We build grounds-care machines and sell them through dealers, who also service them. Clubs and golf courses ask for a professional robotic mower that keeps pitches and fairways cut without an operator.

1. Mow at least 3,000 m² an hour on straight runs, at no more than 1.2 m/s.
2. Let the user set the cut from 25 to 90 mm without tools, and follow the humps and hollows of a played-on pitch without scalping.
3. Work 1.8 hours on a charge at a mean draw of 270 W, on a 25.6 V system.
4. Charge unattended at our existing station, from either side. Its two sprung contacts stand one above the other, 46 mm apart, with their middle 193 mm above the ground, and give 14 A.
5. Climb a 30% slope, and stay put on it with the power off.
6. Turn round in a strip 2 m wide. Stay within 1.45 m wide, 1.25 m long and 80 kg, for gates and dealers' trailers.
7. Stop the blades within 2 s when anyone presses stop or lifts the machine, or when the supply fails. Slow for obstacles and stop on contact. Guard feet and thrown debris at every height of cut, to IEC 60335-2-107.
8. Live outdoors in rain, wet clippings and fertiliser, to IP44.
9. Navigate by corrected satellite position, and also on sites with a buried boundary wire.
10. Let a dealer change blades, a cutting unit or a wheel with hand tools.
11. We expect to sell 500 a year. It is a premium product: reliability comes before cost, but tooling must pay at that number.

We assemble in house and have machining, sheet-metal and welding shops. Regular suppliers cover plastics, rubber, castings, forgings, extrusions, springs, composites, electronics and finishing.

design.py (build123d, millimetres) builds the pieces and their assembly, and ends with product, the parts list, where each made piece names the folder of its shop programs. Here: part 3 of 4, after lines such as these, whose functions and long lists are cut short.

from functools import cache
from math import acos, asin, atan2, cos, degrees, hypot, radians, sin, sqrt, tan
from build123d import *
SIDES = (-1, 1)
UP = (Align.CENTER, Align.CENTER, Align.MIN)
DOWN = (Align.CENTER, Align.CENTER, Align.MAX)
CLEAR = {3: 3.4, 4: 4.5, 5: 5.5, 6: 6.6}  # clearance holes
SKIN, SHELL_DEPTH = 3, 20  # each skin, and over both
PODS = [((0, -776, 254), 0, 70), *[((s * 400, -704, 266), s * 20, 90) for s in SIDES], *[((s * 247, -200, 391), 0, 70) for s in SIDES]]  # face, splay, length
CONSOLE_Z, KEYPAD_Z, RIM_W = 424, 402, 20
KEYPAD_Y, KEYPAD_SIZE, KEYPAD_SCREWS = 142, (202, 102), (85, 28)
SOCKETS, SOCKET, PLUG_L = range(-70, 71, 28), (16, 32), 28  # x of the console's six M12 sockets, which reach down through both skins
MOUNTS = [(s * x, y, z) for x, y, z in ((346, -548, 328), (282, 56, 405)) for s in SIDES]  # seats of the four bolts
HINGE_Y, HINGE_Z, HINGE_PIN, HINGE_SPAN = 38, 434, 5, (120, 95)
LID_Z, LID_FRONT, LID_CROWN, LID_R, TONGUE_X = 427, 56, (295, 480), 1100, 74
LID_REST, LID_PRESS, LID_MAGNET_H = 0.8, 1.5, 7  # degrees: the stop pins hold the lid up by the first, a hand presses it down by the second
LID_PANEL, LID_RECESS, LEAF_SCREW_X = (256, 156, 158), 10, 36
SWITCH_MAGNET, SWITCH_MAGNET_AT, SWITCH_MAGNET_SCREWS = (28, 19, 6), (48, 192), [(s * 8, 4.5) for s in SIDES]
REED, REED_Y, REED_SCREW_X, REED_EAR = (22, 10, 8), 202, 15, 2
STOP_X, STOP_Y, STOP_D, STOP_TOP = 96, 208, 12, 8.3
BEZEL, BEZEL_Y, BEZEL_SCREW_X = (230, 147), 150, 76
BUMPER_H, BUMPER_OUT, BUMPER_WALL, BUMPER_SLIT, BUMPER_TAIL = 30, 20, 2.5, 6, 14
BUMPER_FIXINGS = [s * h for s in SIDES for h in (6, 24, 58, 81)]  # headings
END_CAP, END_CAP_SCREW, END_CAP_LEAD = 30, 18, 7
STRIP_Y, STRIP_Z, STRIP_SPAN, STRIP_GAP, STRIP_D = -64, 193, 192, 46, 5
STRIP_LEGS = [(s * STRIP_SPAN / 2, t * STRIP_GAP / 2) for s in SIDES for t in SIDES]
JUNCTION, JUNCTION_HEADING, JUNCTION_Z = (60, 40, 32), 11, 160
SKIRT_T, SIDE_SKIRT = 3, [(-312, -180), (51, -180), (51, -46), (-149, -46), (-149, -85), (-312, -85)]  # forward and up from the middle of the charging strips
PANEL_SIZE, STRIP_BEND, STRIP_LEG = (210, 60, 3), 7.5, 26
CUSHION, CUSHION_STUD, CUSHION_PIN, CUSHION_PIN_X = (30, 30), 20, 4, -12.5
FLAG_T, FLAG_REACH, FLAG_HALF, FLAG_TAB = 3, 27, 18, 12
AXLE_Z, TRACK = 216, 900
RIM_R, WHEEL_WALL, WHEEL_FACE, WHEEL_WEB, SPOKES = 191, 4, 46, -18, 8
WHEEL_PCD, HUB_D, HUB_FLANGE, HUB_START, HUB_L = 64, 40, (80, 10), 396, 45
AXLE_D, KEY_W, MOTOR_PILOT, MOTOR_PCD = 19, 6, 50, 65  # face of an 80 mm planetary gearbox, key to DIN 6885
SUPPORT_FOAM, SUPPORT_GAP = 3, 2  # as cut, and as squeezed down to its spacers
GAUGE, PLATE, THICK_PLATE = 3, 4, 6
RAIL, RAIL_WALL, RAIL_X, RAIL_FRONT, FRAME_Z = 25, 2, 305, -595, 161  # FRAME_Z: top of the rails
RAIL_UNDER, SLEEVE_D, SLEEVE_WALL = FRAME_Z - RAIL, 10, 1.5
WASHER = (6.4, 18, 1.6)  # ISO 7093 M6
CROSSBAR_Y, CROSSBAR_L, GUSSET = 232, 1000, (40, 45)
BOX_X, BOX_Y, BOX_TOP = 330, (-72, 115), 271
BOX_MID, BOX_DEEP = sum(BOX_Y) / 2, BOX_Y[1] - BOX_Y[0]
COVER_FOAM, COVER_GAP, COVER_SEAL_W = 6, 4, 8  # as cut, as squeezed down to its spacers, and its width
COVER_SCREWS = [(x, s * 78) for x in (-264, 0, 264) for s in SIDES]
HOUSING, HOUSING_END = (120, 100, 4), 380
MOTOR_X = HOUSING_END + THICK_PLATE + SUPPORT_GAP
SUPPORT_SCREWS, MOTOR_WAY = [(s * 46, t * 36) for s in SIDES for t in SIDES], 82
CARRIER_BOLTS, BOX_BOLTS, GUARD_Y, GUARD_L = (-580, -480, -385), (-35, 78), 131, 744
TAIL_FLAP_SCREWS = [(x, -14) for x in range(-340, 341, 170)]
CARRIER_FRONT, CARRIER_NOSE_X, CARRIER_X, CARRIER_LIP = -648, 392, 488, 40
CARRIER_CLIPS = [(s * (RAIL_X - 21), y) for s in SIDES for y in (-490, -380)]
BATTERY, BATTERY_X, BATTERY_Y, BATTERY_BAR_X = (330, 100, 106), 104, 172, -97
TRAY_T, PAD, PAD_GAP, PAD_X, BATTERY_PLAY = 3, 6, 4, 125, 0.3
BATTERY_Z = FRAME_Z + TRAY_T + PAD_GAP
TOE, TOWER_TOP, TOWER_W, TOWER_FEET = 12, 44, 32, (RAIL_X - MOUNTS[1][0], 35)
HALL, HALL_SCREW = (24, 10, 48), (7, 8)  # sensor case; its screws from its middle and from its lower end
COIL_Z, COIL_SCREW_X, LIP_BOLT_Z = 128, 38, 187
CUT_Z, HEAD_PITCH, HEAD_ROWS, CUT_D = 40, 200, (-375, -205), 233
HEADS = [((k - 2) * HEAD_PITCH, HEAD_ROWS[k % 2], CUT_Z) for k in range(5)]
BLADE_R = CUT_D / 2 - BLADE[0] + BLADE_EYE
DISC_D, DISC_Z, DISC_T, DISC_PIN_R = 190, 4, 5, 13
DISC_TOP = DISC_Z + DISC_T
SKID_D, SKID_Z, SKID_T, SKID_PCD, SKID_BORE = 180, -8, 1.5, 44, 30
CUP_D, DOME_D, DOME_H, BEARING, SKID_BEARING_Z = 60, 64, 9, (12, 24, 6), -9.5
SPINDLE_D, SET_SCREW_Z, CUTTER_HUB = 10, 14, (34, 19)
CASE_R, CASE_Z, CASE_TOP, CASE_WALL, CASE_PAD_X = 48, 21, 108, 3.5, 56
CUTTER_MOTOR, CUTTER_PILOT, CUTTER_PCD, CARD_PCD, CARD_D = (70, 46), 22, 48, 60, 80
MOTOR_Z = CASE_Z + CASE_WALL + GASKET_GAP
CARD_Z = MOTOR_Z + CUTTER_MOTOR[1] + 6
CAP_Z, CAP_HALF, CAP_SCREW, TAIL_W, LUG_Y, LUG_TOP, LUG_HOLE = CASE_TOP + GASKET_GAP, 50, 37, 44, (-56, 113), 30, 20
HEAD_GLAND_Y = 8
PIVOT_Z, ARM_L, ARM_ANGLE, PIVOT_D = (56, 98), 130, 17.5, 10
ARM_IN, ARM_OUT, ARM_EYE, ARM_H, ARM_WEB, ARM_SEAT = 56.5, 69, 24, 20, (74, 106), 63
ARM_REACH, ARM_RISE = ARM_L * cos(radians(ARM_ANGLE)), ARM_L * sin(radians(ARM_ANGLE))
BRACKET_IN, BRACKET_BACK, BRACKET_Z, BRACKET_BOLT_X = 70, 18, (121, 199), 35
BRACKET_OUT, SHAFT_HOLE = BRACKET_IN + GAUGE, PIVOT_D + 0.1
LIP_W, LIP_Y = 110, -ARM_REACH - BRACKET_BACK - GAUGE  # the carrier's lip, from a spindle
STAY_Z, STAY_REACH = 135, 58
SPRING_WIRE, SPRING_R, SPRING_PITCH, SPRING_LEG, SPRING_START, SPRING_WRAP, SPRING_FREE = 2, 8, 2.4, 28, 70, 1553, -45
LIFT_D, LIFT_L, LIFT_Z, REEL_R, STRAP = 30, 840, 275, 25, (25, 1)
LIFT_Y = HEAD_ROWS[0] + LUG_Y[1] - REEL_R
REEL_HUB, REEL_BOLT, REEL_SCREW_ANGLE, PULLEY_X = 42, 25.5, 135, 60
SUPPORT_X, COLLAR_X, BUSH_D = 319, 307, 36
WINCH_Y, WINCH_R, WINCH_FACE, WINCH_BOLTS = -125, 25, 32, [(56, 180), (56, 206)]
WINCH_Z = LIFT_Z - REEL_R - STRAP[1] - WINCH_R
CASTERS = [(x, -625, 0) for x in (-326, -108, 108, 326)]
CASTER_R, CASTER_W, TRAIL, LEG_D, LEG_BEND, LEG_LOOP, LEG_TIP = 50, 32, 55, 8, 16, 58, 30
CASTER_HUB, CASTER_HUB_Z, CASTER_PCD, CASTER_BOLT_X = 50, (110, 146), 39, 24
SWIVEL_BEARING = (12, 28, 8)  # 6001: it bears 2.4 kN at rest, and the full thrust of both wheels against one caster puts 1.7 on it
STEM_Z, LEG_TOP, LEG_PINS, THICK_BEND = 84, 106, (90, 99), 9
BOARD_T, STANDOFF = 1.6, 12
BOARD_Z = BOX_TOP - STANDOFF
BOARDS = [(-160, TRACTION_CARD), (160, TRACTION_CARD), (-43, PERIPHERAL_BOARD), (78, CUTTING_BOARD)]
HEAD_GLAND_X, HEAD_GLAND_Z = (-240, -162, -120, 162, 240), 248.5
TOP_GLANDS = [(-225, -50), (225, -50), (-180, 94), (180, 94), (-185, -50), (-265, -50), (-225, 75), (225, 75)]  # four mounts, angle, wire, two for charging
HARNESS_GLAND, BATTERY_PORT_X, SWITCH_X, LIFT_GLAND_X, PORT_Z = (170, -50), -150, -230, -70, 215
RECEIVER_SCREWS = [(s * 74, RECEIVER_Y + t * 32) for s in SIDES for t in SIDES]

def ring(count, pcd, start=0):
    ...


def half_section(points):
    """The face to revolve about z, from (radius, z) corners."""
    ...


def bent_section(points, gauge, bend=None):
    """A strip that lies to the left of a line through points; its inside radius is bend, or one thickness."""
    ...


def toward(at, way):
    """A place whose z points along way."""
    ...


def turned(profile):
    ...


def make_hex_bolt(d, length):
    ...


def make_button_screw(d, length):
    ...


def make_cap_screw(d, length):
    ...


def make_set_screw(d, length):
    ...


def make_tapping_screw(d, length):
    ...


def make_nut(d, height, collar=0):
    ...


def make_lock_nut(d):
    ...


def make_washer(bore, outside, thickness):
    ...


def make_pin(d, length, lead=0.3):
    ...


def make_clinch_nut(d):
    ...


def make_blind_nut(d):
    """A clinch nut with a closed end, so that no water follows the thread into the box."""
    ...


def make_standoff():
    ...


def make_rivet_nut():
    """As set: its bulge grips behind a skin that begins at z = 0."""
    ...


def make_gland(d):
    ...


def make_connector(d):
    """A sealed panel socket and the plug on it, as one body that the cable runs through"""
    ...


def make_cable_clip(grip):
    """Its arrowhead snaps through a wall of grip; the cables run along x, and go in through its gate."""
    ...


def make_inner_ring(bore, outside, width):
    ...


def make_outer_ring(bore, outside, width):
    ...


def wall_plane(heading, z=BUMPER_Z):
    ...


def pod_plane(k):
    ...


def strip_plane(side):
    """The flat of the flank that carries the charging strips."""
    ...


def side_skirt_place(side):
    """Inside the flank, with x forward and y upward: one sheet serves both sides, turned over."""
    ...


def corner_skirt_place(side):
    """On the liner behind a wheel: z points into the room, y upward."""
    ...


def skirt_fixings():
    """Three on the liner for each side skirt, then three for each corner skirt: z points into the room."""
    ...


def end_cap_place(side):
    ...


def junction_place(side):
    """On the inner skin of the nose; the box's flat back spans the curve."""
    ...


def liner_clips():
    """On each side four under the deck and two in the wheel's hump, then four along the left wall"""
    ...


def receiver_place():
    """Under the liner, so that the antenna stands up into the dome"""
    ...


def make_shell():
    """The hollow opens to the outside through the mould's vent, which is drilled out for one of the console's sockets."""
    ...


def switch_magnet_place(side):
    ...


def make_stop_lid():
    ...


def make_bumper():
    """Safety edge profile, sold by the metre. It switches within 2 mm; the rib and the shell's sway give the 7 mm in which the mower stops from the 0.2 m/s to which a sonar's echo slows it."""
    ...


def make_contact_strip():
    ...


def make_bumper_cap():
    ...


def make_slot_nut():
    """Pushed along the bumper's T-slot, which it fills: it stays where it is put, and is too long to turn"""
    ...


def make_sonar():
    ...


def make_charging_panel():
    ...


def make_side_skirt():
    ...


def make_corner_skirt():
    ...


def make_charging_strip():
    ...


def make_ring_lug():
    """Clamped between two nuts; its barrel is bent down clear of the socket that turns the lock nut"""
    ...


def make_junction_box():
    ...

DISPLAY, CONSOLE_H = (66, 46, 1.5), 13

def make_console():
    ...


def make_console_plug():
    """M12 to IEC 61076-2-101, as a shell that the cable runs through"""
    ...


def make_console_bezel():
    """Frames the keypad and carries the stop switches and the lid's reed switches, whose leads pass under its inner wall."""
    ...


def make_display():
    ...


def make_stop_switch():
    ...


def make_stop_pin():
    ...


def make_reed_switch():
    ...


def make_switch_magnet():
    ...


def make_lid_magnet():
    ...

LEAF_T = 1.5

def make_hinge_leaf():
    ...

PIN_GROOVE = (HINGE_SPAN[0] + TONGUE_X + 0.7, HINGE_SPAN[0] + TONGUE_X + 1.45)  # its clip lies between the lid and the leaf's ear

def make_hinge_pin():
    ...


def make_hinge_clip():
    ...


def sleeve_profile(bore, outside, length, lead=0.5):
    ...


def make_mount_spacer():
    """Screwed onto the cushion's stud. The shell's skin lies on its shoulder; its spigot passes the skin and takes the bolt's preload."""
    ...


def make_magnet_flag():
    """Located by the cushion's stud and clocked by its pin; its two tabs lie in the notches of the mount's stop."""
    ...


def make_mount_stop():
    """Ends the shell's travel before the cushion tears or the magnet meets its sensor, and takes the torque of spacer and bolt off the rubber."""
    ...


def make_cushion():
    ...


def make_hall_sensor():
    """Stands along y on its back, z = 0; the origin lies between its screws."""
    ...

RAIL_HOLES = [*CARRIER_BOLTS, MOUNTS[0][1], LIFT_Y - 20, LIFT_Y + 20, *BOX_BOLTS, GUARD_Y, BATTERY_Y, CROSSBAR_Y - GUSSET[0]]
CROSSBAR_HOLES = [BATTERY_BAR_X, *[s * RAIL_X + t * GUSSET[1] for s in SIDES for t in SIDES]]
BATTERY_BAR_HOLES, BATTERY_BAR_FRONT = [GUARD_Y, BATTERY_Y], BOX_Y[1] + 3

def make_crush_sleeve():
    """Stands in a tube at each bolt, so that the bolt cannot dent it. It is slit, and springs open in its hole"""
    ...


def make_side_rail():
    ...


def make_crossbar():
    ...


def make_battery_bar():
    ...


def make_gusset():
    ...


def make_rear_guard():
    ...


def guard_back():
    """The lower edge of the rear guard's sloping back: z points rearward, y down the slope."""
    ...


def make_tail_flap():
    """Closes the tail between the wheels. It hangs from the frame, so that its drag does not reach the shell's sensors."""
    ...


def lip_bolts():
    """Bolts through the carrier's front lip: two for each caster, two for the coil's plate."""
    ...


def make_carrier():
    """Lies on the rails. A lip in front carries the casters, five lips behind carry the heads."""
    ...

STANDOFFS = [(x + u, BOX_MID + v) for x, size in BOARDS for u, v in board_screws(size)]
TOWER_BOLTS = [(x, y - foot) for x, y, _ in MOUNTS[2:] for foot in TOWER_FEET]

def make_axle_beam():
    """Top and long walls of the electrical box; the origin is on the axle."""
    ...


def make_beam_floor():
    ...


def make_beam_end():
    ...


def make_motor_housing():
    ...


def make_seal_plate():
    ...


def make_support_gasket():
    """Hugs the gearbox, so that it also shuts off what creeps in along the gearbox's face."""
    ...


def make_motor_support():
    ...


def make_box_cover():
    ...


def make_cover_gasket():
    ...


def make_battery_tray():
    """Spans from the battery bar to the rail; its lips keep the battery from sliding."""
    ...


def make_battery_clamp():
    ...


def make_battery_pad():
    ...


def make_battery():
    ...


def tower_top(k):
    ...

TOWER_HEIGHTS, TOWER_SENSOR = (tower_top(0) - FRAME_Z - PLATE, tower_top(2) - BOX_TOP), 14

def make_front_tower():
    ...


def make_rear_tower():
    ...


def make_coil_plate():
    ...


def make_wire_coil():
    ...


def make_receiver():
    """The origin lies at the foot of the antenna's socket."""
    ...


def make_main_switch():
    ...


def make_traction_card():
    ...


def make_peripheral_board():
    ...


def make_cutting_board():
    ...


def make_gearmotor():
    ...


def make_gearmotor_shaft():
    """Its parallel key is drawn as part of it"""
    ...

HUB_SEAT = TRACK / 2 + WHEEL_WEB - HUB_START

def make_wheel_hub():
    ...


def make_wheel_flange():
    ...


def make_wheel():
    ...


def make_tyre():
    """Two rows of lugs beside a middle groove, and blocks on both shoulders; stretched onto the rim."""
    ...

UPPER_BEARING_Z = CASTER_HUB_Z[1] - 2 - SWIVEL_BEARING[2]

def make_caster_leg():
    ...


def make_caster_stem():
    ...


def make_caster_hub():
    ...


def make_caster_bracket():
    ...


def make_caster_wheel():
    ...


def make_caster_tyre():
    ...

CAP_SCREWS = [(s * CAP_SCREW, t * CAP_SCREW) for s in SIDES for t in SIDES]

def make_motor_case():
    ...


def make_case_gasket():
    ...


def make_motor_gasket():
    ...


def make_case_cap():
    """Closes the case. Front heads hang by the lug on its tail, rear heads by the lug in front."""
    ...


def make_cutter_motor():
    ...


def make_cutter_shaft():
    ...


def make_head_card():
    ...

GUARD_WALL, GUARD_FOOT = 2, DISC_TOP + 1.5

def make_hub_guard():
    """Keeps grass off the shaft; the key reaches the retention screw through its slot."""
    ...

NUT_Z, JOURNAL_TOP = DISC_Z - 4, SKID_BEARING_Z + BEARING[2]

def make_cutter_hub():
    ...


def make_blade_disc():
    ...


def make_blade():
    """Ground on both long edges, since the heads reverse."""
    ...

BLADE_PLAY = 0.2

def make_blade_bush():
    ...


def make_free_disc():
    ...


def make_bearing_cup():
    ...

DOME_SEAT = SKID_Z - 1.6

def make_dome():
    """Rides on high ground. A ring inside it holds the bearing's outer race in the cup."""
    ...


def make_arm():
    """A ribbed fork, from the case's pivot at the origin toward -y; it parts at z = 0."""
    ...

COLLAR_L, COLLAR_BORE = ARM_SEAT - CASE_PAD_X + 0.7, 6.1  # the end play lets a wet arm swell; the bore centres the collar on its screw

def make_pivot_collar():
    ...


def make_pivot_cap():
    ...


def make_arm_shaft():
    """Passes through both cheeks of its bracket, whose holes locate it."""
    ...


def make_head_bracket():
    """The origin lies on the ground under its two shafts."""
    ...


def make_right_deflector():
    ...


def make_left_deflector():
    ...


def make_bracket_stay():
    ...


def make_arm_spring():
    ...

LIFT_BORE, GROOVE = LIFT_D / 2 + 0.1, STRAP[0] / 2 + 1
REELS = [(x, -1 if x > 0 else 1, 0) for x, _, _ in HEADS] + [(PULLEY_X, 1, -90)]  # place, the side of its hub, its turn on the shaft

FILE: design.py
REEL = [(LIFT_BORE, -GROOVE - 2.5), (LIFT_BORE + 0.5, -GROOVE - 3), (REEL_R + 4, -GROOVE - 3), (REEL_R + 4, -GROOVE), (REEL_R, -GROOVE), (REEL_R, GROOVE), (REEL_R + 4, GROOVE), (REEL_R + 4, GROOVE + 3),
        (REEL_HUB / 2, GROOVE + 3), (REEL_HUB / 2, REEL_BOLT + 8.5), (REEL_HUB / 2 - 0.5, REEL_BOLT + 9), (LIFT_BORE + 0.5, REEL_BOLT + 9), (LIFT_BORE, REEL_BOLT + 8.5)]
LIFT_BUSH = [(LIFT_BORE + 0.05, -2.5), (LIFT_BORE + 0.55, -3), (REEL_HUB / 2, -3), (REEL_HUB / 2, 0), (BUSH_D / 2 + 0.04, 0), (BUSH_D / 2 + 0.04, 7.5), (BUSH_D / 2 - 0.5, 8), (LIFT_BORE + 0.55, 8), (LIFT_BORE + 0.05, 7.5)]
STOP_COLLAR_L = 2 * (SUPPORT_X - 3.3 - COLLAR_X)
STOP_COLLAR = [(r, z - STOP_COLLAR_L / 2) for r, z in sleeve_profile(2 * LIFT_BORE, REEL_HUB, STOP_COLLAR_L)]
WINCH_SET, WINCH_SINK, WINCH_SCREW_ANGLE, WINCH_SCREW_DEPTH = 3.5 - GROOVE, 9, -90, 14
WINCH_DRUM = [(0, -3.6), (4, -6), (4, -GROOVE - 9.5), (4.5, -GROOVE - 10), (13.5, -GROOVE - 10), (14, -GROOVE - 9.5), (14, -GROOVE - 3), (WINCH_R + 4, -GROOVE - 3),
              (WINCH_R + 4, -GROOVE), (WINCH_R, -GROOVE), (WINCH_R, GROOVE), (WINCH_R + 4, GROOVE), (WINCH_R + 4, GROOVE + 3), (0, GROOVE + 3)]
LIFT_SENSOR_Z = LIFT_Z - REEL_HUB / 2 - 10 - HALL[2] + HALL_SCREW[1]


def round_shaft(angle):
    """The way at angle about x, from rearward over the top."""
    return Vector(0, cos(radians(angle)), sin(radians(angle)))


def shaft_bolts():
    """Place along the height shaft, and angle, of each cross bolt."""
    return [(x + side * REEL_BOLT, REEL_SCREW_ANGLE + turn) for x, side, turn in REELS] + [(s * COLLAR_X, REEL_SCREW_ANGLE) for s in SIDES]


def make_height_shaft():
    with BuildPart() as shaft:
        with BuildSketch(Plane.YZ):
            Circle(LIFT_D / 2)
            Circle(LIFT_D / 2 - 2, mode=Mode.SUBTRACT)
        extrude(amount=LIFT_L / 2, both=True)
        with Locations(*[toward((x, 0, 0), tuple(round_shaft(angle))) for x, angle in shaft_bolts()]):
            Hole(3.1)
    return shaft.part


@cache
def make_reel():
    with BuildPart() as reel:
        revolve(half_section(REEL), Axis.Z)
        with Locations(toward((0, 0, REEL_BOLT), (0, 1, 0))):
            Hole(3.1)
        with Locations(toward((0, 0, 0), (0, 1, 0))):
            Cylinder(1.6, REEL_R + 1, align=UP, mode=Mode.SUBTRACT)
    return reel.part


@cache
def make_lift_bush():
    return turned(LIFT_BUSH)


@cache
def make_stop_collar():
    with BuildPart() as collar:
        revolve(half_section(STOP_COLLAR), Axis.Z)
        with Locations(toward((0, 0, 0), (0, 1, 0))):
            Hole(3.1)
    return collar.part


@cache
def make_lift_support():
    """The origin lies on the rail's top, under the shaft."""
    x, rise = SUPPORT_X + GAUGE - RAIL_X, LIFT_Z - FRAME_Z
    with BuildPart() as support:
        extrude(Plane.XZ * bent_section([(-RAIL / 2, 0), (x, 0), (x, rise + 28)], GAUGE), 32, both=True)
        fillet(edges().filter_by(Axis.X).group_by(Axis.Z)[-1], 20)
        with GridLocations(1, 40, 1, 2):
            Hole(CLEAR[6] / 2)
        with Locations(toward((x, 0, rise), (1, 0, 0))):
            Hole(BUSH_D / 2)
        with Locations(*[toward((x, s * HALL_SCREW[0], LIFT_SENSOR_Z - FRAME_Z), (1, 0, 0)) for s in SIDES]):
            Hole(1.5)
    return support.part


def make_winch_drum():
    with BuildPart() as drum:
        revolve(half_section(WINCH_DRUM), Axis.Z)
        with Locations(toward((0, WINCH_R, WINCH_SET), (0, 1, 0))):
            Hole(2.5, WINCH_R)
            Hole(CLEAR[5] / 2, WINCH_SINK)
        with Locations(toward((0, -WINCH_R, 0), (0, -1, 0))):
            Hole(1.65, WINCH_SCREW_DEPTH)
            Hole(2, WINCH_SCREW_DEPTH - 1.05)
    return drum.part


def make_winch_bracket():
    """The origin lies on the winch's axis, at the gearmotor's face."""
    wall, low = BOX_Y[0] - WINCH_Y, WINCH_BOLTS[0][1] - WINCH_Z - 12
    with BuildPart() as bracket:
        extrude(Plane.XY.offset(low) * bent_section([(WINCH_BOLTS[0][0] - WINCH_FACE + 14, wall), (0, wall), (0, -32)], GAUGE), 30 - low, dir=(0, 0, 1))
        fillet(edges().filter_by(Axis.X).group_by(Axis.Y)[0], 12)
        with Locations(*[toward((x - WINCH_FACE, wall, z - WINCH_Z), (0, 1, 0)) for x, z in WINCH_BOLTS]):
            Hole(CLEAR[6] / 2)
        with BuildSketch(Plane.YZ):
            Circle(6)
            with Locations(*ring(3, 46)):
                Circle(CLEAR[4] / 2)
        extrude(amount=GAUGE, mode=Mode.SUBTRACT)
    return bracket.part


def make_lift_motor():
    with BuildPart() as motor:
        Box(60, 60, 38, align=DOWN)
        fillet(edges().filter_by(Axis.Z), 12)
        with Locations(toward((10, -28, -19), (0, -1, 0))):
            Cylinder(18, 62, align=UP)
        Hole(4.04, 20)
        with Locations(*ring(3, 46)):
            Hole(2, 10)
    return motor.part


def make_lift_motor_shaft():
    end = PULLEY_X - WINCH_FACE - 7
    with BuildPart() as shaft:
        with Locations((0, 0, end)):
            Cylinder(3.99, end + 19.9, align=DOWN)
        with Locations((0, 4, end)):
            Box(8, 2, 16, align=DOWN, mode=Mode.SUBTRACT)
    return shaft.part


def wrapped(radius, start, end):
    """Webbing that lies on a drum about x."""
    return Solid.revolve(Plane(round_shaft(start) * (radius + STRAP[1] / 2), x_dir=(1, 0, 0), z_dir=round_shaft(start + 90)) * Face.make_rect(*STRAP), end - start, Axis.X)


@cache
def make_head_strap():
    drop = LIFT_Z - CUT_Z - CAP_Z - LUG_HOLE
    with BuildPart() as strap:
        add(wrapped(REEL_R, 0, REEL_SCREW_ANGLE + 25))
        with Locations((0, REEL_R + STRAP[1] / 2, 0)):
            Box(*STRAP, drop + 10, align=DOWN)
        with Locations(toward((0, REEL_R, -drop), (0, 1, 0)), toward(round_shaft(REEL_SCREW_ANGLE) * REEL_R, tuple(round_shaft(REEL_SCREW_ANGLE)))):
            Hole(2.15, 3)
    return strap.part


def make_winch_strap():
    span, angle = WINCH_Y - LIFT_Y, REEL_SCREW_ANGLE + REELS[-1][2]
    drum = Vector(0, span, WINCH_Z - LIFT_Z)
    with BuildPart() as strap:
        add(wrapped(REEL_R, angle - 25, 270))
        with Locations((0, span / 2, -REEL_R)):
            Box(STRAP[0], span, STRAP[1], align=DOWN)
        add(Pos(drum) * wrapped(WINCH_R, WINCH_SCREW_ANGLE - 20, 90))
        with Locations(toward(drum + (0, 0, -WINCH_R), (0, 0, -1)), toward(round_shaft(angle) * REEL_R, tuple(round_shaft(angle)))):
            Hole(2.15, 3)
    return strap.part


if __name__ == "__main__":
    ABOVE, BELOW, AHEAD, BEHIND = (0, 0, 1), (0, 0, -1), (0, -1, 0), (0, 1, 0)
    flip = Rot(180, 0, 0)
    side_way = lambda s: (s, 0, 0)
    each = lambda places, spots: [place * spot for place in places for spot in spots]
    level = lambda spots, z: [Pos(x, y, z) for x, y in spots]
    hanging = lambda spots, z: [Pos(x, y, z) * flip for x, y in spots]
    at = lambda places, piece, z=0: [place * Pos(0, 0, z) * piece for place in places]  # a copy at each place, moved along its axis
    behind = lambda places, piece, grip: [place * Pos(0, 0, -grip) * flip * piece for place in places]  # on the far side, facing away

    axles = [toward((0, 0, AXLE_Z), side_way(s)) for s in SIDES]
    support_screws = each(axles, level(SUPPORT_SCREWS, MOTOR_X + THICK_PLATE))
    cover_z = FRAME_Z - COVER_GAP - PLATE
    cover_bolts = hanging([(x, y + BOX_MID) for x, y in COVER_SCREWS], cover_z)
    beam_bolts = hanging([(s * RAIL_X, y) for s in SIDES for y in BOX_BOLTS], RAIL_UNDER - WASHER[2])
    rear_tower_bolts = level(TOWER_BOLTS, BOX_TOP + GAUGE)
    winch_bolts = [toward((x, BOX_Y[0] - GAUGE, z), AHEAD) for x, z in WINCH_BOLTS]
    carrier_bolts = level([(s * RAIL_X, y) for s in SIDES for y in CARRIER_BOLTS], FRAME_Z + PLATE)
    rear_bolts = hanging([*[(x, GUARD_Y) for x in (-RAIL_X, BATTERY_BAR_X, RAIL_X)], *[(s * RAIL_X, CROSSBAR_Y - GUSSET[0]) for s in SIDES], *[(x, CROSSBAR_Y) for x in CROSSBAR_HOLES[1:]]], RAIL_UNDER - GAUGE)
    clamp_bolts = level([(BATTERY_BAR_X, BATTERY_Y), (RAIL_X, BATTERY_Y)], FRAME_Z + 2 * TRAY_T)
    tray_bolts = level([(BATTERY_BAR_X, CROSSBAR_Y)], FRAME_Z + TRAY_T)
    support_bolts = hanging([(s * RAIL_X, LIFT_Y + t * 20) for s in SIDES for t in SIDES], RAIL_UNDER - WASHER[2])
    tower_bolts = [level([(x + s * foot, y) for s, (x, y, _) in zip(SIDES, MOUNTS)], FRAME_Z + PLATE + GAUGE) for foot in TOWER_FEET]
    tube_bolts = [(s * RAIL_X, y) for s in SIDES for y in RAIL_HOLES if (s, y) != (-1, BATTERY_Y)] + [(x, CROSSBAR_Y) for x in CROSSBAR_HOLES] + [(BATTERY_BAR_X, y) for y in BATTERY_BAR_HOLES]
    frame_washers = hanging([tuple(bolt.position)[:2] for bolt in beam_bolts + tray_bolts + clamp_bolts + carrier_bolts + support_bolts + tower_bolts[0]], RAIL_UNDER)
    washed_rail = RAIL + WASHER[2]
    large_glands = [*[toward((x, BOX_Y[0], HEAD_GLAND_Z), AHEAD) for x in HEAD_GLAND_X], Pos(*HARNESS_GLAND, BOX_TOP)]
    small_glands = [*level(TOP_GLANDS[:6], BOX_TOP), toward((LIFT_GLAND_X, BOX_Y[0], PORT_Z), AHEAD), *level(TOP_GLANDS[6:], BOX_TOP)]
    switch, battery_port = (toward((x, BOX_Y[1], PORT_Z), BEHIND) for x in (SWITCH_X, BATTERY_PORT_X))
    boards = hanging([(x, BOX_MID) for x, _ in BOARDS], BOARD_Z)
    coil = toward((0, CARRIER_FRONT, COIL_Z), AHEAD)
    coil_bolts = each([coil], level([(s * COIL_SCREW_X, 0) for s in SIDES], GAUGE + 5))
    front_bolts = [toward((x, CARRIER_FRONT - (THICK_PLATE if abs(x) > CASTER_BOLT_X else GAUGE), LIP_BOLT_Z), AHEAD) for x in lip_bolts()]
    towers = [Pos(x, y, tower_top(k)) * Rot(0, 0, turn) for k, ((x, y, _), turn) in enumerate(zip(MOUNTS, (180, 0, -90, -90)))]
    flags = each(towers, [Pos(0, 0, PLATE + CUSHION[1])])

    sensors = [*each(towers, [toward((TOWER_TOP / 2, 0, -TOWER_SENSOR), (1, 0, 0))]), toward((-SUPPORT_X, LIFT_Y, LIFT_SENSOR_Z), (1, 0, 0))]

    casters = [Pos(*c) for c in CASTERS]
    caster_axles = each(casters, [toward((0, TRAIL, CASTER_R), (1, 0, 0))])
    caster_bearings = each(casters, [Pos(0, 0, z) for z in (CASTER_HUB_Z[0], UPPER_BEARING_Z)])

    heads = [Pos(*h) for h in HEADS]
    brackets = [Pos(x, y - ARM_REACH, 0) for x, y, _ in HEADS]
    pivots = each(heads, [toward((s * CASE_PAD_X, 0, z), side_way(s)) for s in SIDES for z in PIVOT_Z])
    shaft_ends = each(brackets, [toward((0, 0, CUT_Z + z + ARM_RISE), side_way(s)) for s in SIDES for z in PIVOT_Z])
    springs = each(brackets, [Pos(x, 0, CUT_Z + PIVOT_Z[1] + ARM_RISE) * Rot(SPRING_START - 90, 0, 0) * toward((0, 0, 0), (-1, 0, 0)) for x in (-38, 48)])
    bracket_bolts = [toward((x + u, y + LIP_Y - PLATE, z), AHEAD) for x, y, _ in HEADS for u, z in ((-BRACKET_BOLT_X, LIP_BOLT_Z), (BRACKET_BOLT_X, LIP_BOLT_Z), (0, STAY_Z))]
    stay_bolts = [Pos(x, y + LIP_Y - STAY_REACH, FRAME_Z + PLATE) for x, y, _ in HEADS]
    blades = each(heads, [Rot(0, 0, 90 + 120 * k) * Pos(BLADE_R, 0, 0) for k in range(3)])
    lugs = [toward((x, y + LUG_Y[1 - k % 2], z + CAP_Z + LUG_HOLE), AHEAD if k % 2 else BEHIND) for k, (x, y, z) in enumerate(HEADS)]

    lift = Pos(0, LIFT_Y, LIFT_Z)
    on_shaft = lambda x, side, turn: lift * Rot(REEL_SCREW_ANGLE - 90 + turn, 0, 0) * toward((x, 0, 0), side_way(side))
    cross_bolts = [lift * toward((x, 0, 0), tuple(round_shaft(angle))) for x, angle in shaft_bolts()]
    reel_screws = [lift * toward((x, 0, 0), tuple(round_shaft(REEL_SCREW_ANGLE + turn))) for x, _, turn in REELS]
    winch = toward((WINCH_FACE, WINCH_Y, WINCH_Z), (1, 0, 0))

    pods = [pod_plane(k).location for k in range(len(PODS))]
    fixings = [wall_plane(h).location for h in BUMPER_FIXINGS]
    end_caps = [end_cap_place(s) for s in SIDES]
    end_screws = each(end_caps, [Pos(END_CAP_SCREW, 0, 0)])
    flanks = [strip_plane(s).location for s in SIDES]
    strip_legs = each(flanks, level(STRIP_LEGS, 0))
    wired_legs = strip_legs[:2] + strip_legs[6:]
    junctions = [junction_place(s) for s in SIDES]
    module_screws = each(junctions, level([(s * (JUNCTION[0] / 2 + 6), 0) for s in SIDES], 0))
    lid = Location((0, HINGE_Y, HINGE_Z), (LID_REST, 0, 0)) * Pos(0, -HINGE_Y, -HINGE_Z)
    leaf_screws = each([lid], hanging([(s * LEAF_SCREW_X, HINGE_Y + 9) for s in SIDES], LID_Z))
    lid_magnets = each([lid], hanging([(s * STOP_X, STOP_Y) for s in SIDES], LID_Z + LID_RECESS))
    hinge_pin = toward((-HINGE_SPAN[0], HINGE_Y, HINGE_Z), (1, 0, 0))
    carrier_clips = [Location((x, y, FRAME_Z + PLATE), (0, 0, 90)) for x, y in CARRIER_CLIPS]
    stops = level([(s * STOP_X, STOP_Y) for s in SIDES], CONSOLE_Z)
    reeds = hanging([(s * SWITCH_MAGNET_AT[0], REED_Y) for s in SIDES], CONSOLE_Z - SKIN)
    switch_magnets = [lid * switch_magnet_place(s) for s in SIDES]
    sockets = hanging([(x, KEYPAD_Y) for x in SOCKETS], KEYPAD_Z - SOCKET[1])
    receiver_screws = each([receiver_place()], level(RECEIVER_SCREWS, 0))
    skirt_screws, tail_flap = skirt_fixings(), Pos(0, GUARD_Y, RAIL_UNDER) * guard_back()
    flap_screws = each([tail_flap], level(TAIL_FLAP_SCREWS, 0))

    assembly = Compound(children=[
        Location() * make_shell(),  # Shell-1
        lid * make_stop_lid(),  # Stop lid-1
        lid * Pos(0, HINGE_Y, HINGE_Z) * make_hinge_leaf(),  # Hinge leaf-1
        hinge_pin * make_hinge_pin(),  # Hinge pin-1
        hinge_pin * Location((0, 0, PIN_GROOVE[0]), (0, 0, -90)) * make_hinge_clip(),  # Hinge clip-1
        *at(leaf_screws + lid_magnets + module_screws + receiver_screws + skirt_screws, make_rivet_nut()),  # Rivet nut
        *at(leaf_screws, make_hex_bolt(4, 12), LEAF_T),  # Leaf screw
        *at(lid_magnets, make_lid_magnet()),  # Lid magnet
        *at(lid_magnets, make_button_screw(4, 12), LID_MAGNET_H / 2),  # Magnet screw
        *at(switch_magnets, make_switch_magnet()),  # Switch magnet
        *at(each(switch_magnets, level(SWITCH_MAGNET_SCREWS, SWITCH_MAGNET[2] / 2)), make_tapping_screw(2.9, 9.5)),  # Switch magnet screw
        Location() * make_console_bezel(),  # Console bezel-1
        *at(hanging([(s * BEZEL_SCREW_X, STOP_Y) for s in SIDES], KEYPAD_Z - SKIN), make_tapping_screw(4.2, 19)),  # Bezel screw
        *at(stops, make_stop_switch()),  # Stop switch
        *at(stops, make_stop_pin()),  # Stop pin
        *at(reeds, make_reed_switch()),  # Reed switch
        *at(each(reeds, level([(s * REED_SCREW_X, 0) for s in SIDES], REED[2])), make_tapping_screw(2.9, 8)),  # Reed screw
        Pos(0, KEYPAD_Y, KEYPAD_Z) * make_console(),  # Console-1
        Pos(0, KEYPAD_Y - 6, KEYPAD_Z + CONSOLE_H) * make_display(),  # Display-1
        *at(hanging([(s * KEYPAD_SCREWS[0], KEYPAD_Y + t * KEYPAD_SCREWS[1]) for s in SIDES for t in SIDES], KEYPAD_Z - SKIN), make_button_screw(4, 10)),  # Console screw
        *at(sockets, make_console_plug()),  # Console plug
        receiver_place() * make_receiver(),  # RTK receiver-1
        *at(receiver_screws, make_button_screw(4, 12), 3),  # Receiver screw
        *at(pods, make_sonar()),  # Sonar
        *at(pods, make_pin(11, 4), -10),  # Transducer
        Location() * make_bumper(),  # Bumper-1
        Location() * make_contact_strip(),  # Contact strip-1
        *at(fixings, make_slot_nut(), BUMPER_WALL - 0.3),  # Slot nut
        *behind(fixings, make_button_screw(5, 10), SKIN + 0.03),  # Bumper screw
        *at(end_caps, make_bumper_cap()),  # Bumper cap
        *at(end_screws, make_button_screw(5, 35), BUMPER_OUT + 1.2),  # End screw
        *behind(end_screws, make_lock_nut(5), SKIN),  # End nut
        *at(flanks, make_charging_panel()),  # Charging panel
        *at(each(flanks, level([(0, s * STRIP_GAP / 2) for s in SIDES], PANEL_SIZE[2] + STRIP_D / 2)), make_charging_strip()),  # Charging strip
        *behind(strip_legs, make_washer(5.3, 12, 5), SKIN),  # Strip sleeve
        *behind(strip_legs, make_nut(5, 2.5), SKIN + 5),  # Strip thin nut
        *at(wired_legs, make_ring_lug(), -SKIN - 8.5),  # Ring lug
        *[leg * Pos(0, 0, -SKIN - (8.5 if leg in wired_legs else 7.5)) * flip * make_lock_nut(5) for leg in strip_legs],  # Strip nut
        *at(liner_clips(), make_cable_clip(SKIN)),  # Liner clip
        *at(junctions, make_junction_box()),  # Sonar module
        *at(module_screws, make_button_screw(4, 12), 3),  # Module screw
        *at([side_skirt_place(s) for s in SIDES], make_side_skirt()),  # Side skirt
        *at([corner_skirt_place(s) for s in SIDES], make_corner_skirt()),  # Corner skirt
        *at(skirt_screws, make_washer(4.3, 12, 1), SKIRT_T),  # Skirt washer
        *at(skirt_screws, make_button_screw(4, 12), SKIRT_T + 1),  # Skirt screw
        *at(towers[:2], make_front_tower(), -TOWER_HEIGHTS[0]),  # Front tower
        *at(towers[2:], make_rear_tower(), -TOWER_HEIGHTS[1]),  # Rear tower
        *at(towers, make_mount_stop()),  # Mount stop
        *at(towers, make_cushion(), PLATE),  # Cushion
        *behind(towers, make_hex_bolt(8, 16), GAUGE),  # Cushion bolt
        *at(flags, make_magnet_flag()),  # Magnet flag
        *at(each(flags, [Pos(FLAG_REACH, 0, -3)]), make_pin(10, 3, 0.2)),  # Flag magnet
        *at(flags, make_mount_spacer(), FLAG_T),  # Mount spacer
        *[Pos(*m) * make_washer(8.4, 24, 2) for m in MOUNTS],  # Shell washer
        *[Pos(x, y, z + 2) * make_hex_bolt(8, 20) for x, y, z in MOUNTS],  # Shell bolt
        *at(sensors, make_hall_sensor()),  # Hall sensor
        *at(each(sensors, level([(s * HALL_SCREW[0], 0) for s in SIDES], HALL[1])), make_button_screw(3, 14)),  # Sensor screw
        *at(tower_bolts[0], make_hex_bolt(6, 45)),  # Tower rail bolt
        *at(tower_bolts[1], make_hex_bolt(6, 16)),  # Tower bolt
        *at(rear_tower_bolts, make_hex_bolt(6, 12)),  # Rear tower bolt
        *behind(tower_bolts[0], make_lock_nut(6), GAUGE + PLATE + washed_rail),  # Tower nut
        *behind(tower_bolts[1], make_lock_nut(6), GAUGE + PLATE),  # Tower nut

        Pos(0, 0, AXLE_Z) * make_axle_beam(),  # Axle beam-1
        Pos(0, BOX_MID, FRAME_Z) * make_beam_floor(),  # Beam floor-1
        *[toward((s * (BOX_X - PLATE / 2) - PLATE / 2, 0, AXLE_Z), (1, 0, 0)) * make_beam_end() for s in SIDES],  # Beam end
        *at(axles, make_motor_housing(), BOX_X),  # Motor housing
        *at(axles, make_seal_plate(), HOUSING_END),  # Seal plate
        *behind(support_screws, make_blind_nut(5), 2 * THICK_PLATE + SUPPORT_GAP),  # Seal plate nut
        *behind(cover_bolts, make_blind_nut(6), 2 * PLATE + COVER_GAP),  # Floor nut
        *behind(beam_bolts, make_blind_nut(6), washed_rail + PLATE),  # Floor nut
        *behind(rear_tower_bolts + winch_bolts, make_blind_nut(6), 2 * GAUGE),  # Beam nut
        *at(hanging(STANDOFFS, BOX_TOP), make_standoff()),  # Standoff
        *at(boards[:2], make_traction_card()),  # Traction card
        boards[2] * make_peripheral_board(),  # Peripheral board-1
        boards[3] * make_cutting_board(),  # Cutting board-1
        *at(hanging(STANDOFFS, BOARD_Z - BOARD_T), make_button_screw(3, 6)),  # Board screw
        *at(large_glands[:5], make_gland(20)),  # Large gland
        large_glands[5] * make_connector(20),  # Harness connector-1
        *behind(large_glands, make_nut(20, 4), GAUGE),  # Large gland nut
        *at(small_glands[:7], make_gland(16)),  # Small gland
        *at(small_glands[7:], make_connector(16)),  # Charging connector
        *behind(small_glands, make_nut(16, 4), GAUGE),  # Small gland nut
        battery_port * make_connector(25),  # Battery connector-1
        battery_port * Pos(0, 0, -GAUGE) * flip * make_nut(25, 4),  # Battery connector nut-1
        switch * Pos(0, 0, -GAUGE) * make_main_switch(),  # Main switch-1
        switch * make_nut(12, 6),  # Main switch nut-1
        Pos(0, BOX_MID, FRAME_Z - COVER_GAP) * make_cover_gasket(),  # Cover gasket-1
        *behind(cover_bolts, make_washer(6.4, 12, COVER_GAP), PLATE),  # Cover spacer
        Pos(0, BOX_MID, cover_z) * make_box_cover(),  # Box cover-1
        *at(cover_bolts, make_button_screw(6, 20)),  # Cover screw

        *at(axles, make_support_gasket(), MOTOR_X - SUPPORT_FOAM),  # Support gasket
        *behind(support_screws, make_washer(5.3, 15, SUPPORT_GAP), THICK_PLATE),  # Support spacer
        *at(axles, make_motor_support(), MOTOR_X),  # Motor support
        *at(support_screws, make_cap_screw(5, 20)),  # Support screw
        *at(each(axles, level(ring(4, MOTOR_PCD), MOTOR_X + THICK_PLATE)), make_cap_screw(5, 14)),  # Gearmotor screw
        *at(axles, make_gearmotor(), MOTOR_X),  # Gearmotor
        *at(axles, make_gearmotor_shaft(), MOTOR_X),  # Gearmotor shaft
        *at(axles, make_wheel_hub(), HUB_START),  # Wheel hub
        *at(axles, make_washer(6.4, 30, 3), HUB_START + HUB_L),  # Hub washer
        *at(axles, make_hex_bolt(6, 16), HUB_START + HUB_L + 3),  # Hub bolt
        *at(axles, make_wheel(), TRACK / 2),  # Wheel
        *at(axles, make_tyre(), TRACK / 2),  # Tyre
        *at(axles, make_wheel_flange(), HUB_START + HUB_SEAT + WHEEL_WALL),  # Wheel flange
        *at(each(axles, level(ring(6, WHEEL_PCD), HUB_START + HUB_SEAT + WHEEL_WALL + PLATE)), make_cap_screw(5, 20)),  # Wheel screw

        *[Pos(s * RAIL_X, 0, FRAME_Z) * make_side_rail() for s in SIDES],  # Side rail
        Pos(0, 0, FRAME_Z) * make_carrier(),  # Carrier-1
        *at(carrier_clips, make_cable_clip(PLATE)),  # Carrier clip
        Location((0, CROSSBAR_Y, FRAME_Z), (0, 0, -90)) * make_crossbar(),  # Crossbar-1
        Pos(BATTERY_BAR_X, 0, FRAME_Z) * make_battery_bar(),  # Battery bar-1
        *at(level(tube_bolts, RAIL_UNDER), make_crush_sleeve()),  # Crush sleeve
        *at(frame_washers, make_washer(*WASHER)),  # Frame washer
        *[Pos(s * RAIL_X, CROSSBAR_Y, RAIL_UNDER - GAUGE) * make_gusset() for s in SIDES],  # Gusset
        Pos(0, GUARD_Y, RAIL_UNDER) * make_rear_guard(),  # Rear guard-1
        tail_flap * make_tail_flap(),  # Tail flap-1
        *at(flap_screws, make_washer(5.3, 15, 1.2), SKIRT_T),  # Flap washer
        *at(flap_screws, make_button_screw(5, 16), SKIRT_T + 1.2),  # Flap screw
        *behind(flap_screws, make_lock_nut(5), GAUGE),  # Flap nut
        *at(beam_bolts, make_hex_bolt(6, 40)),  # Beam bolt
        *at(carrier_bolts, make_hex_bolt(6, 40)),  # Carrier bolt
        *behind(carrier_bolts, make_lock_nut(6), PLATE + washed_rail),  # Carrier nut
        *at(rear_bolts, make_hex_bolt(6, 35)),  # Rear bolt
        *behind(rear_bolts, make_lock_nut(6), GAUGE + RAIL),  # Rear nut
        Pos(BATTERY_X, BATTERY_Y, FRAME_Z) * make_battery_tray(),  # Battery tray-1
        *[Pos(BATTERY_X + s * PAD_X, BATTERY_Y + y, BATTERY_Z + z) * make_battery_pad() for y, z in ((-30, -PAD_GAP), (30, -PAD_GAP), (0, BATTERY[2] + PAD_GAP - PAD)) for s in SIDES],  # Battery pad
        Pos(BATTERY_X, BATTERY_Y, BATTERY_Z) * make_battery(),  # Battery-1
        Pos(BATTERY_X, BATTERY_Y, FRAME_Z + TRAY_T) * make_battery_clamp(),  # Battery clamp-1
        *at(tray_bolts + clamp_bolts, make_hex_bolt(6, 45)),  # Battery bolt
        *[*behind(tray_bolts, make_lock_nut(6), TRAY_T + washed_rail), *behind(clamp_bolts, make_lock_nut(6), 2 * TRAY_T + washed_rail)],  # Battery nut
        coil * make_coil_plate(),  # Coil plate-1
        coil * Pos(0, 0, GAUGE) * make_wire_coil(),  # Wire sensor-1
        *at(coil_bolts, make_hex_bolt(5, 16)),  # Coil bolt
        *behind(coil_bolts, make_lock_nut(5), GAUGE + 5),  # Coil nut
        *at(front_bolts[:8], make_hex_bolt(6, 20)),  # Caster bolt
        *at(front_bolts[8:], make_hex_bolt(6, 16)),  # Lip bolt
        *[toward((x, CARRIER_FRONT + PLATE, LIP_BOLT_Z), BEHIND) * make_lock_nut(6) for x in lip_bolts()],  # Lip nut

        *at(casters, make_caster_bracket()),  # Caster bracket
        *at(casters, make_caster_hub()),  # Caster hub
        *at(each(casters, level(ring(3, CASTER_PCD, 90), CASTER_HUB_Z[1] + THICK_PLATE)), make_tapping_screw(4.2, 19)),  # Caster hub screw
        *at(caster_bearings, make_outer_ring(*SWIVEL_BEARING)),  # Swivel outer ring
        *at(caster_bearings, make_inner_ring(*SWIVEL_BEARING)),  # Swivel inner ring
        *at(casters, make_washer(SWIVEL_BEARING[0] + 0.2, 15, UPPER_BEARING_Z - CASTER_HUB_Z[0] - SWIVEL_BEARING[2]), CASTER_HUB_Z[0] + SWIVEL_BEARING[2]),  # Bearing spacer
        *at(casters, make_caster_stem()),  # Caster stem
        *at(casters, make_washer(5.3, 15, 1.2), UPPER_BEARING_Z + SWIVEL_BEARING[2]),  # Stem washer
        *at(casters, make_button_screw(5, 10), UPPER_BEARING_Z + SWIVEL_BEARING[2] + 1.2),  # Stem screw
        *at(casters, make_caster_leg()),  # Caster leg
        *at(each(casters, [toward((-8, 0, z), (1, 0, 0)) for z in LEG_PINS]), make_pin(3, 16)),  # Leg pin
        *at(caster_axles, make_washer(LEG_D + 0.2, 12, CASTER_W + 4), -CASTER_W / 2 - 2),  # Caster sleeve
        *at(caster_axles, make_caster_wheel()),  # Caster wheel
        *at(caster_axles, make_caster_tyre()),  # Caster tyre
        *behind(caster_axles, make_nut(8, 4), CASTER_W / 2 + 2),  # Caster thin nut
        *at(caster_axles, make_lock_nut(8), CASTER_W / 2 + 2),  # Caster nut

        *at(heads, make_motor_case()),  # Motor case
        *at(heads, make_motor_gasket(), CASE_Z + CASE_WALL),  # Motor gasket
        *at(heads, make_cutter_motor(), MOTOR_Z),  # Cutter motor
        *at(heads, make_cutter_shaft()),  # Cutter shaft
        *at(heads, make_hub_guard()),  # Hub guard
        *at(each(heads, hanging(ring(4, CUTTER_PCD, 45), CASE_Z - GUARD_WALL)), make_button_screw(4, 12)),  # Motor screw
        *at(heads, make_head_card(), CARD_Z),  # Head card
        *at(each(heads, level(ring(3, CARD_PCD, 90), CARD_Z + BOARD_T)), make_button_screw(3, 6)),  # Card screw
        *at(heads, make_case_gasket(), CASE_TOP),  # Case gasket
        *at(heads, make_case_cap(), CAP_Z),  # Case cap
        *at(each(heads[1:-1], level(CAP_SCREWS, CAP_Z + GAUGE)), make_cap_screw(4, 12)),  # Cap screw
        *at(each(heads, [Pos(0, HEAD_GLAND_Y, CAP_Z + GAUGE)]), make_gland(20)),  # Head gland
        *at(each(heads, hanging([(0, HEAD_GLAND_Y)], CAP_Z)), make_nut(20, 4)),  # Head gland nut
        *at(heads, make_cutter_hub()),  # Cutter hub
        *at(each(heads, [toward((0, SPINDLE_D / 2 - 1 + 12, SET_SCREW_Z), BEHIND)]), make_set_screw(6, 12)),  # Retention screw
        *at(each(heads, [Pos(0, -DISC_PIN_R, DISC_Z + 0.5)]), make_pin(3, 12)),  # Disc pin
        *at(heads, make_blade_disc(), DISC_Z),  # Blade disc
        *at(heads, make_nut(18, DISC_Z - NUT_Z), NUT_Z),  # Disc nut
        *at(blades, make_blade()),  # Blade
        *at(blades, make_blade_bush()),  # Blade bush
        *behind(blades, make_button_screw(5, 16), BLADE_PLAY),  # Blade screw
        *at(blades, make_lock_nut(5), DISC_TOP),  # Blade nut
        *at(heads, make_inner_ring(*BEARING), SKID_BEARING_Z),  # Disc inner ring
        *at(heads, make_outer_ring(*BEARING), SKID_BEARING_Z),  # Disc outer ring
        *at(heads, make_washer(5.3, 15, 1.2), SKID_BEARING_Z - 1.2),  # Bearing washer
        *behind(heads, make_button_screw(5, 10), 1.2 - SKID_BEARING_Z),  # Bearing screw
        *at(heads, make_bearing_cup()),  # Bearing cup
        *at(heads, make_free_disc(), SKID_Z),  # Free disc
        *at(heads, make_dome()),  # Dome
        *at(each(heads, hanging(ring(3, SKID_PCD), DOME_SEAT)), make_tapping_screw(2.9, 9.5)),  # Dome screw
        *at(each(heads, [Location((0, 0, z), (-ARM_ANGLE, 0, 0)) for z in PIVOT_Z]), make_arm()),  # Arm
        *at(pivots, make_pivot_collar()),  # Pivot collar
        *at(pivots, make_button_screw(6, 16), COLLAR_L + 1.5),  # Pivot screw
        *at(pivots, make_pivot_cap(), ARM_OUT - CASE_PAD_X),  # Pivot cap
        *at(each(brackets, [toward((0, 0, CUT_Z + z + ARM_RISE), (1, 0, 0)) for z in PIVOT_Z]), make_arm_shaft()),  # Arm shaft
        *at(shaft_ends, make_washer(*WASHER), BRACKET_OUT),  # Shaft washer
        *at(shaft_ends, make_button_screw(6, 12), BRACKET_OUT + WASHER[2]),  # Shaft screw
        heads[0] * make_right_deflector(),  # Right deflector-1
        heads[-1] * make_left_deflector(),  # Left deflector-1
        *at(each(heads[::4], level(CAP_SCREWS, CAP_Z + GAUGE + PLATE)), make_cap_screw(4, 16)),  # Deflector screw
        *at(springs, make_arm_spring()),  # Arm spring
        *at(brackets, make_head_bracket()),  # Head bracket
        *at(bracket_bolts, make_hex_bolt(6, 12)),  # Bracket bolt
        *behind(bracket_bolts, make_clinch_nut(6), PLATE + GAUGE),  # Bracket nut
        *[Pos(x, y + LIP_Y, FRAME_Z) * make_bracket_stay() for x, y, _ in HEADS],  # Bracket stay
        *at(stay_bolts, make_hex_bolt(6, 16)),  # Stay bolt
        *behind(stay_bolts, make_lock_nut(6), 2 * PLATE),  # Stay nut

        *[Location((s * RAIL_X, LIFT_Y, FRAME_Z), (0, 0, 90 - 90 * s)) * make_lift_support() for s in SIDES],  # Lift support
        *at(support_bolts, make_hex_bolt(6, 40)),  # Support bolt
        *behind(support_bolts, make_lock_nut(6), GAUGE + washed_rail),  # Support nut
        *[lift * toward((s * SUPPORT_X, 0, 0), side_way(s)) * make_lift_bush() for s in SIDES],  # Lift bush
        lift * make_height_shaft(),  # Height shaft-1
        *[on_shaft(*reel) * make_reel() for reel in REELS],  # Reel
        *[on_shaft(s * COLLAR_X, 1, 0) * make_stop_collar() for s in SIDES],  # Stop collar
        on_shaft(STOP_COLLAR_L / 2 - COLLAR_X, 1, 0) * make_washer(2 * LIFT_BORE, 40, 5),  # Angle magnet-1
        *at(cross_bolts, make_hex_bolt(6, 50), REEL_HUB / 2),  # Cross bolt
        *behind(cross_bolts, make_lock_nut(6), REEL_HUB / 2),  # Cross nut
        *[lift * Pos(x, 0, 0) * make_head_strap() for x, _, _ in HEADS],  # Head strap
        lift * Pos(PULLEY_X, 0, 0) * make_winch_strap(),  # Winch strap-1
        *at(reel_screws, make_tapping_screw(4.2, 9.5), REEL_R + STRAP[1]),  # Reel screw
        *at(lugs, make_washer(4.3, 12, 1), STRAP[1]),  # Lug washer
        *behind(lugs, make_button_screw(4, 12), GAUGE),  # Lug screw
        *at(lugs, make_lock_nut(4), STRAP[1] + 1),  # Lug nut
        Pos(WINCH_FACE, WINCH_Y, WINCH_Z) * make_winch_bracket(),  # Winch bracket-1
        *at(winch_bolts, make_hex_bolt(6, 12)),  # Winch bolt
        winch * make_lift_motor(),  # Lift motor-1
        winch * make_lift_motor_shaft(),  # Lift motor shaft-1
        *at(each([winch], level(ring(3, 46), GAUGE)), make_button_screw(4, 10)),  # Lift motor screw
        winch * Pos(0, 0, PULLEY_X - WINCH_FACE) * make_winch_drum(),  # Winch drum-1
        Pos(PULLEY_X + WINCH_SET, WINCH_Y, WINCH_Z + 3 + 12) * make_set_screw(5, 12),  # Drum set screw-1
        Pos(PULLEY_X, WINCH_Y, WINCH_Z - WINCH_R - STRAP[1]) * flip * make_button_screw(4, 12),  # Drum screw-1
    ])

    def copies(name, count, unit=0):
        """The names of the copies in one of several like units."""
        return [f"{name}-{unit * count + k + 1}" for k in range(count)]

    def of_unit(unit, *kinds):
        return [c for kind in kinds for c in (copies(kind, 1, unit) if isinstance(kind, str) else copies(*kind, unit))]

    def put(names, way, travel=40):
        return {"put": [names] if isinstance(names, str) else names, "from": [round(v, 5) for v in way], "travel": travel}

    def steer(name, *moves):
        """Straight moves, from the copy's place outward."""
        return {"put": [name], "path": [[round(v, 3) for v in move] for move in moves]}

    def along(names, places, sense=1, travel=30):
        """One step for each copy, along the axis of its place."""
        return [put(name, Plane(place).z_dir * sense, travel) for name, place in zip(names, places)]

    def group(name, first, *steps):
        return {"group": name, "steps": [{"put": [first] if isinstance(first, str) else first}, *steps]}

    def hinge(name, on, moves, where, axis, **more):
        return {"name": name, "type": "hinge", "on": on, "moves": moves, "at": list(where), "axis": list(axis), **more}

    def made(material, finish, *names):
        return {n: {"folder": n.lower().replace(" ", "_"), "material": material, "finish": finish} for n in names}

    def standard(size, *names):
        return {n: {"bought": size, "finish": "stainless steel", "material": "stainless steel 304"} for n in names}

    def bought(what, finish, material, grams, *threads):
        return {"bought": what, "finish": finish, "material": material, "grams": grams, **({"threads": list(threads)} if threads else {})}

    def thread(d, pitch, start, end, spot=(0, 0), male=False):
        return {"male": male, "d": d, "pitch": pitch, "from": [*spot, start], "to": [*spot, end]}

    GEARMOTOR = "brushless planetary gear motor 24 V 200 W, 72:1, with Hall sensors, spring-applied brake 0.6 N m, shaft seal and two output ball bearings"
    CUTTER = "brushless motor 24 V 50 W 3000 rpm, 1.2 ohm, 70 x 46, with Hall sensors and sealed bearings"
    LIFT_MOTOR = "self-locking worm gear motor 24 V 12 W, 5 rpm, 5 N m"
    CASTER_WHEEL = "castor wheel 100 x 32 with grey rubber tyre, ball bearing and 8 mm axle sleeve"
    SONAR = "ultrasonic sensor 50 mm, 5 V 0.1 W, snap-in for walls of 2 to 4.5 mm, IP67"
    CONSOLE = "panel computer 24 V 8 W with keypad, display, tilt sensor, Wi-Fi, 4G and six M12 sockets, IP65"
    STOP_SWITCH = "sprung plunger switch 12 mm, snap-in, normally closed, opens after 1.5 of 5 mm, 24 V 2 A, IP67"
    STEEL, PLASTIC = "stainless steel 304", "PA6"

    pieces = {
        **made("HDPE", "#b4b6b5 plastic", "Shell"),
        **made("HDPE", "#ee2a24 plastic", "Stop lid"),
        **made("ASA", "#b4b6b5 plastic", "Charging panel", "Console bezel"),
        **made("ASA", "white plastic", "Bumper cap"),
        **made("rubber EPDM", "black rubber", "Motor gasket", "Case gasket", "Side skirt", "Corner skirt", "Tail flap"),
        **made("rubber NR", "black rubber", "Tyre"),
        **made("foam", "black rubber", "Battery pad", "Cover gasket", "Support gasket"),  # closed-cell EPDM, self-adhesive on one side
        **made("rubber EPDM", "white plastic", "Pivot cap"),
        **made("PP-GF30", "black plastic", "Wheel"),
        **made("PA6-GF30", "black plastic", "Arm", "Hub guard"),
        **made("acetal (POM)", "black plastic", "Blade disc"),
        **made("acetal (POM)", "white plastic", "Bearing cup", "Dome", "Caster hub", "Reel", "Lift bush", "Stop collar"),
        **made("aluminium 5052-H32", "aluminium", "Axle beam", "Beam floor", "Beam end", "Seal plate", "Motor support", "Box cover", "Carrier", "Gusset", "Rear guard", "Battery tray", "Battery clamp", "Front tower", "Rear tower",
               "Coil plate", "Caster bracket", "Case cap", "Free disc", "Head bracket", "Bracket stay", "Lift support", "Winch bracket", "Wheel flange", "Mount stop", "Right deflector", "Left deflector"),
        **made("aluminium 6063-T6", "aluminium", "Side rail", "Crossbar", "Battery bar", "Motor housing", "Height shaft"),
        **made("aluminium 6061-T6", "aluminium", "Wheel hub", "Mount spacer", "Winch drum"),
        **made("aluminium A380", "aluminium", "Motor case"),
        **made("stainless steel 303", "stainless steel", "Cutter hub", "Caster stem", "Hinge pin", "Arm shaft"),
        **made(STEEL, "stainless steel", "Hinge leaf", "Charging strip", "Magnet flag", "Pivot collar", "Blade bush"),
        **made("stainless steel 420", "stainless steel", "Blade"),
        **made("stainless spring steel 301", "stainless steel", "Arm spring", "Caster leg"),
        **made("FR4", "green plastic", "Head card", "Traction card", "Peripheral board", "Cutting board"),
        # A machine screw that has no lock nut comes with a locking patch on its thread, which its size leaves unsaid
        **standard("ISO4017 M4x12", "Leaf screw"),
        **standard("ISO4017 M5x16", "Coil bolt"),
        **standard("ISO4017 M6x12", "Bracket bolt", "Winch bolt", "Rear tower bolt"),
        **standard("ISO4017 M6x16", "Tower bolt", "Hub bolt", "Lip bolt", "Stay bolt"),
        **standard("ISO4017 M6x20", "Caster bolt"),
        **standard("ISO4017 M6x35", "Rear bolt"),
        **standard("ISO4017 M6x40", "Beam bolt", "Carrier bolt", "Support bolt"),
        **standard("ISO4017 M6x45", "Tower rail bolt", "Battery bolt"),
        **standard("ISO4017 M6x50", "Cross bolt"),
        **standard("ISO4017 M8x16", "Cushion bolt"),
        **standard("ISO4017 M8x20", "Shell bolt"),
        **standard("ISO7380 M3x6", "Board screw", "Card screw"),
        **standard("ISO7380 M3x14", "Sensor screw"),
        **standard("ISO7380 M4x10", "Console screw", "Lift motor screw"),
        **standard("ISO7380 M4x12", "Motor screw", "Lug screw", "Drum screw", "Magnet screw", "Module screw", "Receiver screw", "Skirt screw"),
        **standard("ISO7380 M5x10", "Stem screw", "Bearing screw", "Bumper screw"),
        **standard("ISO7380 M5x16", "Blade screw", "Flap screw"),
        **standard("ISO7380 M5x35", "End screw"),
        **standard("ISO7380 M6x12", "Shaft screw"),
        **standard("ISO7380 M6x16", "Pivot screw"),
        **standard("ISO7380 M6x20", "Cover screw"),
        **standard("ISO4762 M4x12", "Cap screw"),
        **standard("ISO4762 M4x16", "Deflector screw"),
        **standard("ISO4762 M5x14", "Gearmotor screw"),
        **standard("ISO4762 M5x20", "Wheel screw", "Support screw"),
        **standard("ISO4026 M5x12", "Drum set screw"),
        **standard("ISO4026 M6x12", "Retention screw"),
        **standard("TAPPING 2.9x8", "Reed screw"),
        **standard("TAPPING 2.9x9.5", "Dome screw", "Switch magnet screw"),
        **standard("TAPPING 4.2x9.5", "Reel screw"),
        **standard("TAPPING 4.2x19", "Caster hub screw", "Bezel screw"),
        **standard("ISO10511 M4", "Lug nut"),
        **standard("ISO7040 M5", "End nut", "Strip nut", "Coil nut", "Blade nut", "Flap nut"),
        **standard("ISO7040 M6", "Tower nut", "Carrier nut", "Rear nut", "Battery nut", "Lip nut", "Stay nut", "Support nut", "Cross nut"),
        **standard("ISO7040 M8", "Caster nut"),
        **standard("ISO4035 M5", "Strip thin nut"),
        **standard("ISO4035 M8", "Caster thin nut"),
        **standard("ISO4035 M12x1", "Main switch nut"),
        **standard("CLINCH M6", "Bracket nut"),
        **standard("DIN6799 4", "Hinge clip"),
        **{n: bought(f"closed-end self-clinching nut M{d}", "stainless steel", STEEL, grams, thread(d, pitch, -0.9, d + 4))
           for n, d, pitch, grams in (("Seal plate nut", 5, 0.8, 3), ("Floor nut", 6, 1, 4), ("Beam nut", 6, 1, 4))},
        "Standoff": bought("blind self-clinching standoff M3 x 12", "stainless steel", STEEL, 1, thread(3, 0.5, STANDOFF, STANDOFF - 7)),
        **{f"Disc {name} ring": bought("sealed ball bearing 6901-2RS, 12 x 24 x 6", "stainless steel", "stainless steel 420", grams) for name, grams in (("inner", 4), ("outer", 8))},
        **{f"Swivel {name} ring": bought("sealed ball bearing 6001-2RS, 12 x 28 x 8", "stainless steel", "stainless steel 420", grams) for name, grams in (("inner", 7), ("outer", 15))},
        "Rivet nut": bought("blind rivet nut M4, flush head", "stainless steel", STEEL, 1.5, thread(4, 0.7, 0, -11)),  # the head, which sinks into the skin, is left off
        "Flag magnet": {"bought": "MAGNET 10x3"},
        "Angle magnet": bought("neodymium ring magnet 40 x 30.2 x 5, magnetised across", "nickel", "mild steel S235", 20),
        "Small gland": {"bought": "GLAND M16", "finish": "light grey plastic"},
        **{n: bought("cable gland M20 x 1.5, IP68", "light grey plastic", PLASTIC, 11, thread(20, 1.5, 0, -8, male=True)) for n in ("Large gland", "Head gland")},
        "Harness connector": bought("sealed panel connector M20, 10 poles, with its plug, IP68", "black plastic", PLASTIC, 32, thread(20, 1.5, 0, -8, male=True)),
        "Charging connector": bought("sealed panel connector M16, 2 poles 20 A, with its plug, IP68", "black plastic", PLASTIC, 24, thread(16, 1.5, 0, -8, male=True)),
        "Battery connector": bought("sealed panel connector M25, 2 poles 50 A and 2 for signals, with its plug, IP68", "black plastic", PLASTIC, 55, thread(25, 1.5, 0, -8, male=True)),
        "Battery connector nut": bought("gland lock nut M25 x 1.5", "light grey plastic", PLASTIC, 3, thread(25, 1.5, 0, 4)),
        "Console plug": bought("coded cable plug M12, IP67", "black plastic", PLASTIC, 10, thread(12, 1, 0, -7, male=True)),
        **{n: bought(f"push-in cable clip 9 mm, for a 5 mm hole in a wall of {grip}", "black plastic", PLASTIC, 0.5) for n, grip in (("Liner clip", SKIN), ("Carrier clip", PLATE))},
        **{n: bought("gland lock nut M20 x 1.5", "light grey plastic", PLASTIC, 2, thread(20, 1.5, 0, 4)) for n in ("Large gland nut", "Head gland nut")},
        "Small gland nut": bought("gland lock nut M16 x 1.5", "light grey plastic", PLASTIC, 1, thread(16, 1.5, 0, 4)),
        "Disc nut": bought("thin lock nut M18 x 1, 24 across flats", "stainless steel", STEEL, 8, thread(18, 1, 0, 4)),
        "Slot nut": bought("sliding nut M5, 30 x 16 x 4", "stainless steel", STEEL, 14, thread(5, 0.8, 0, 4)),
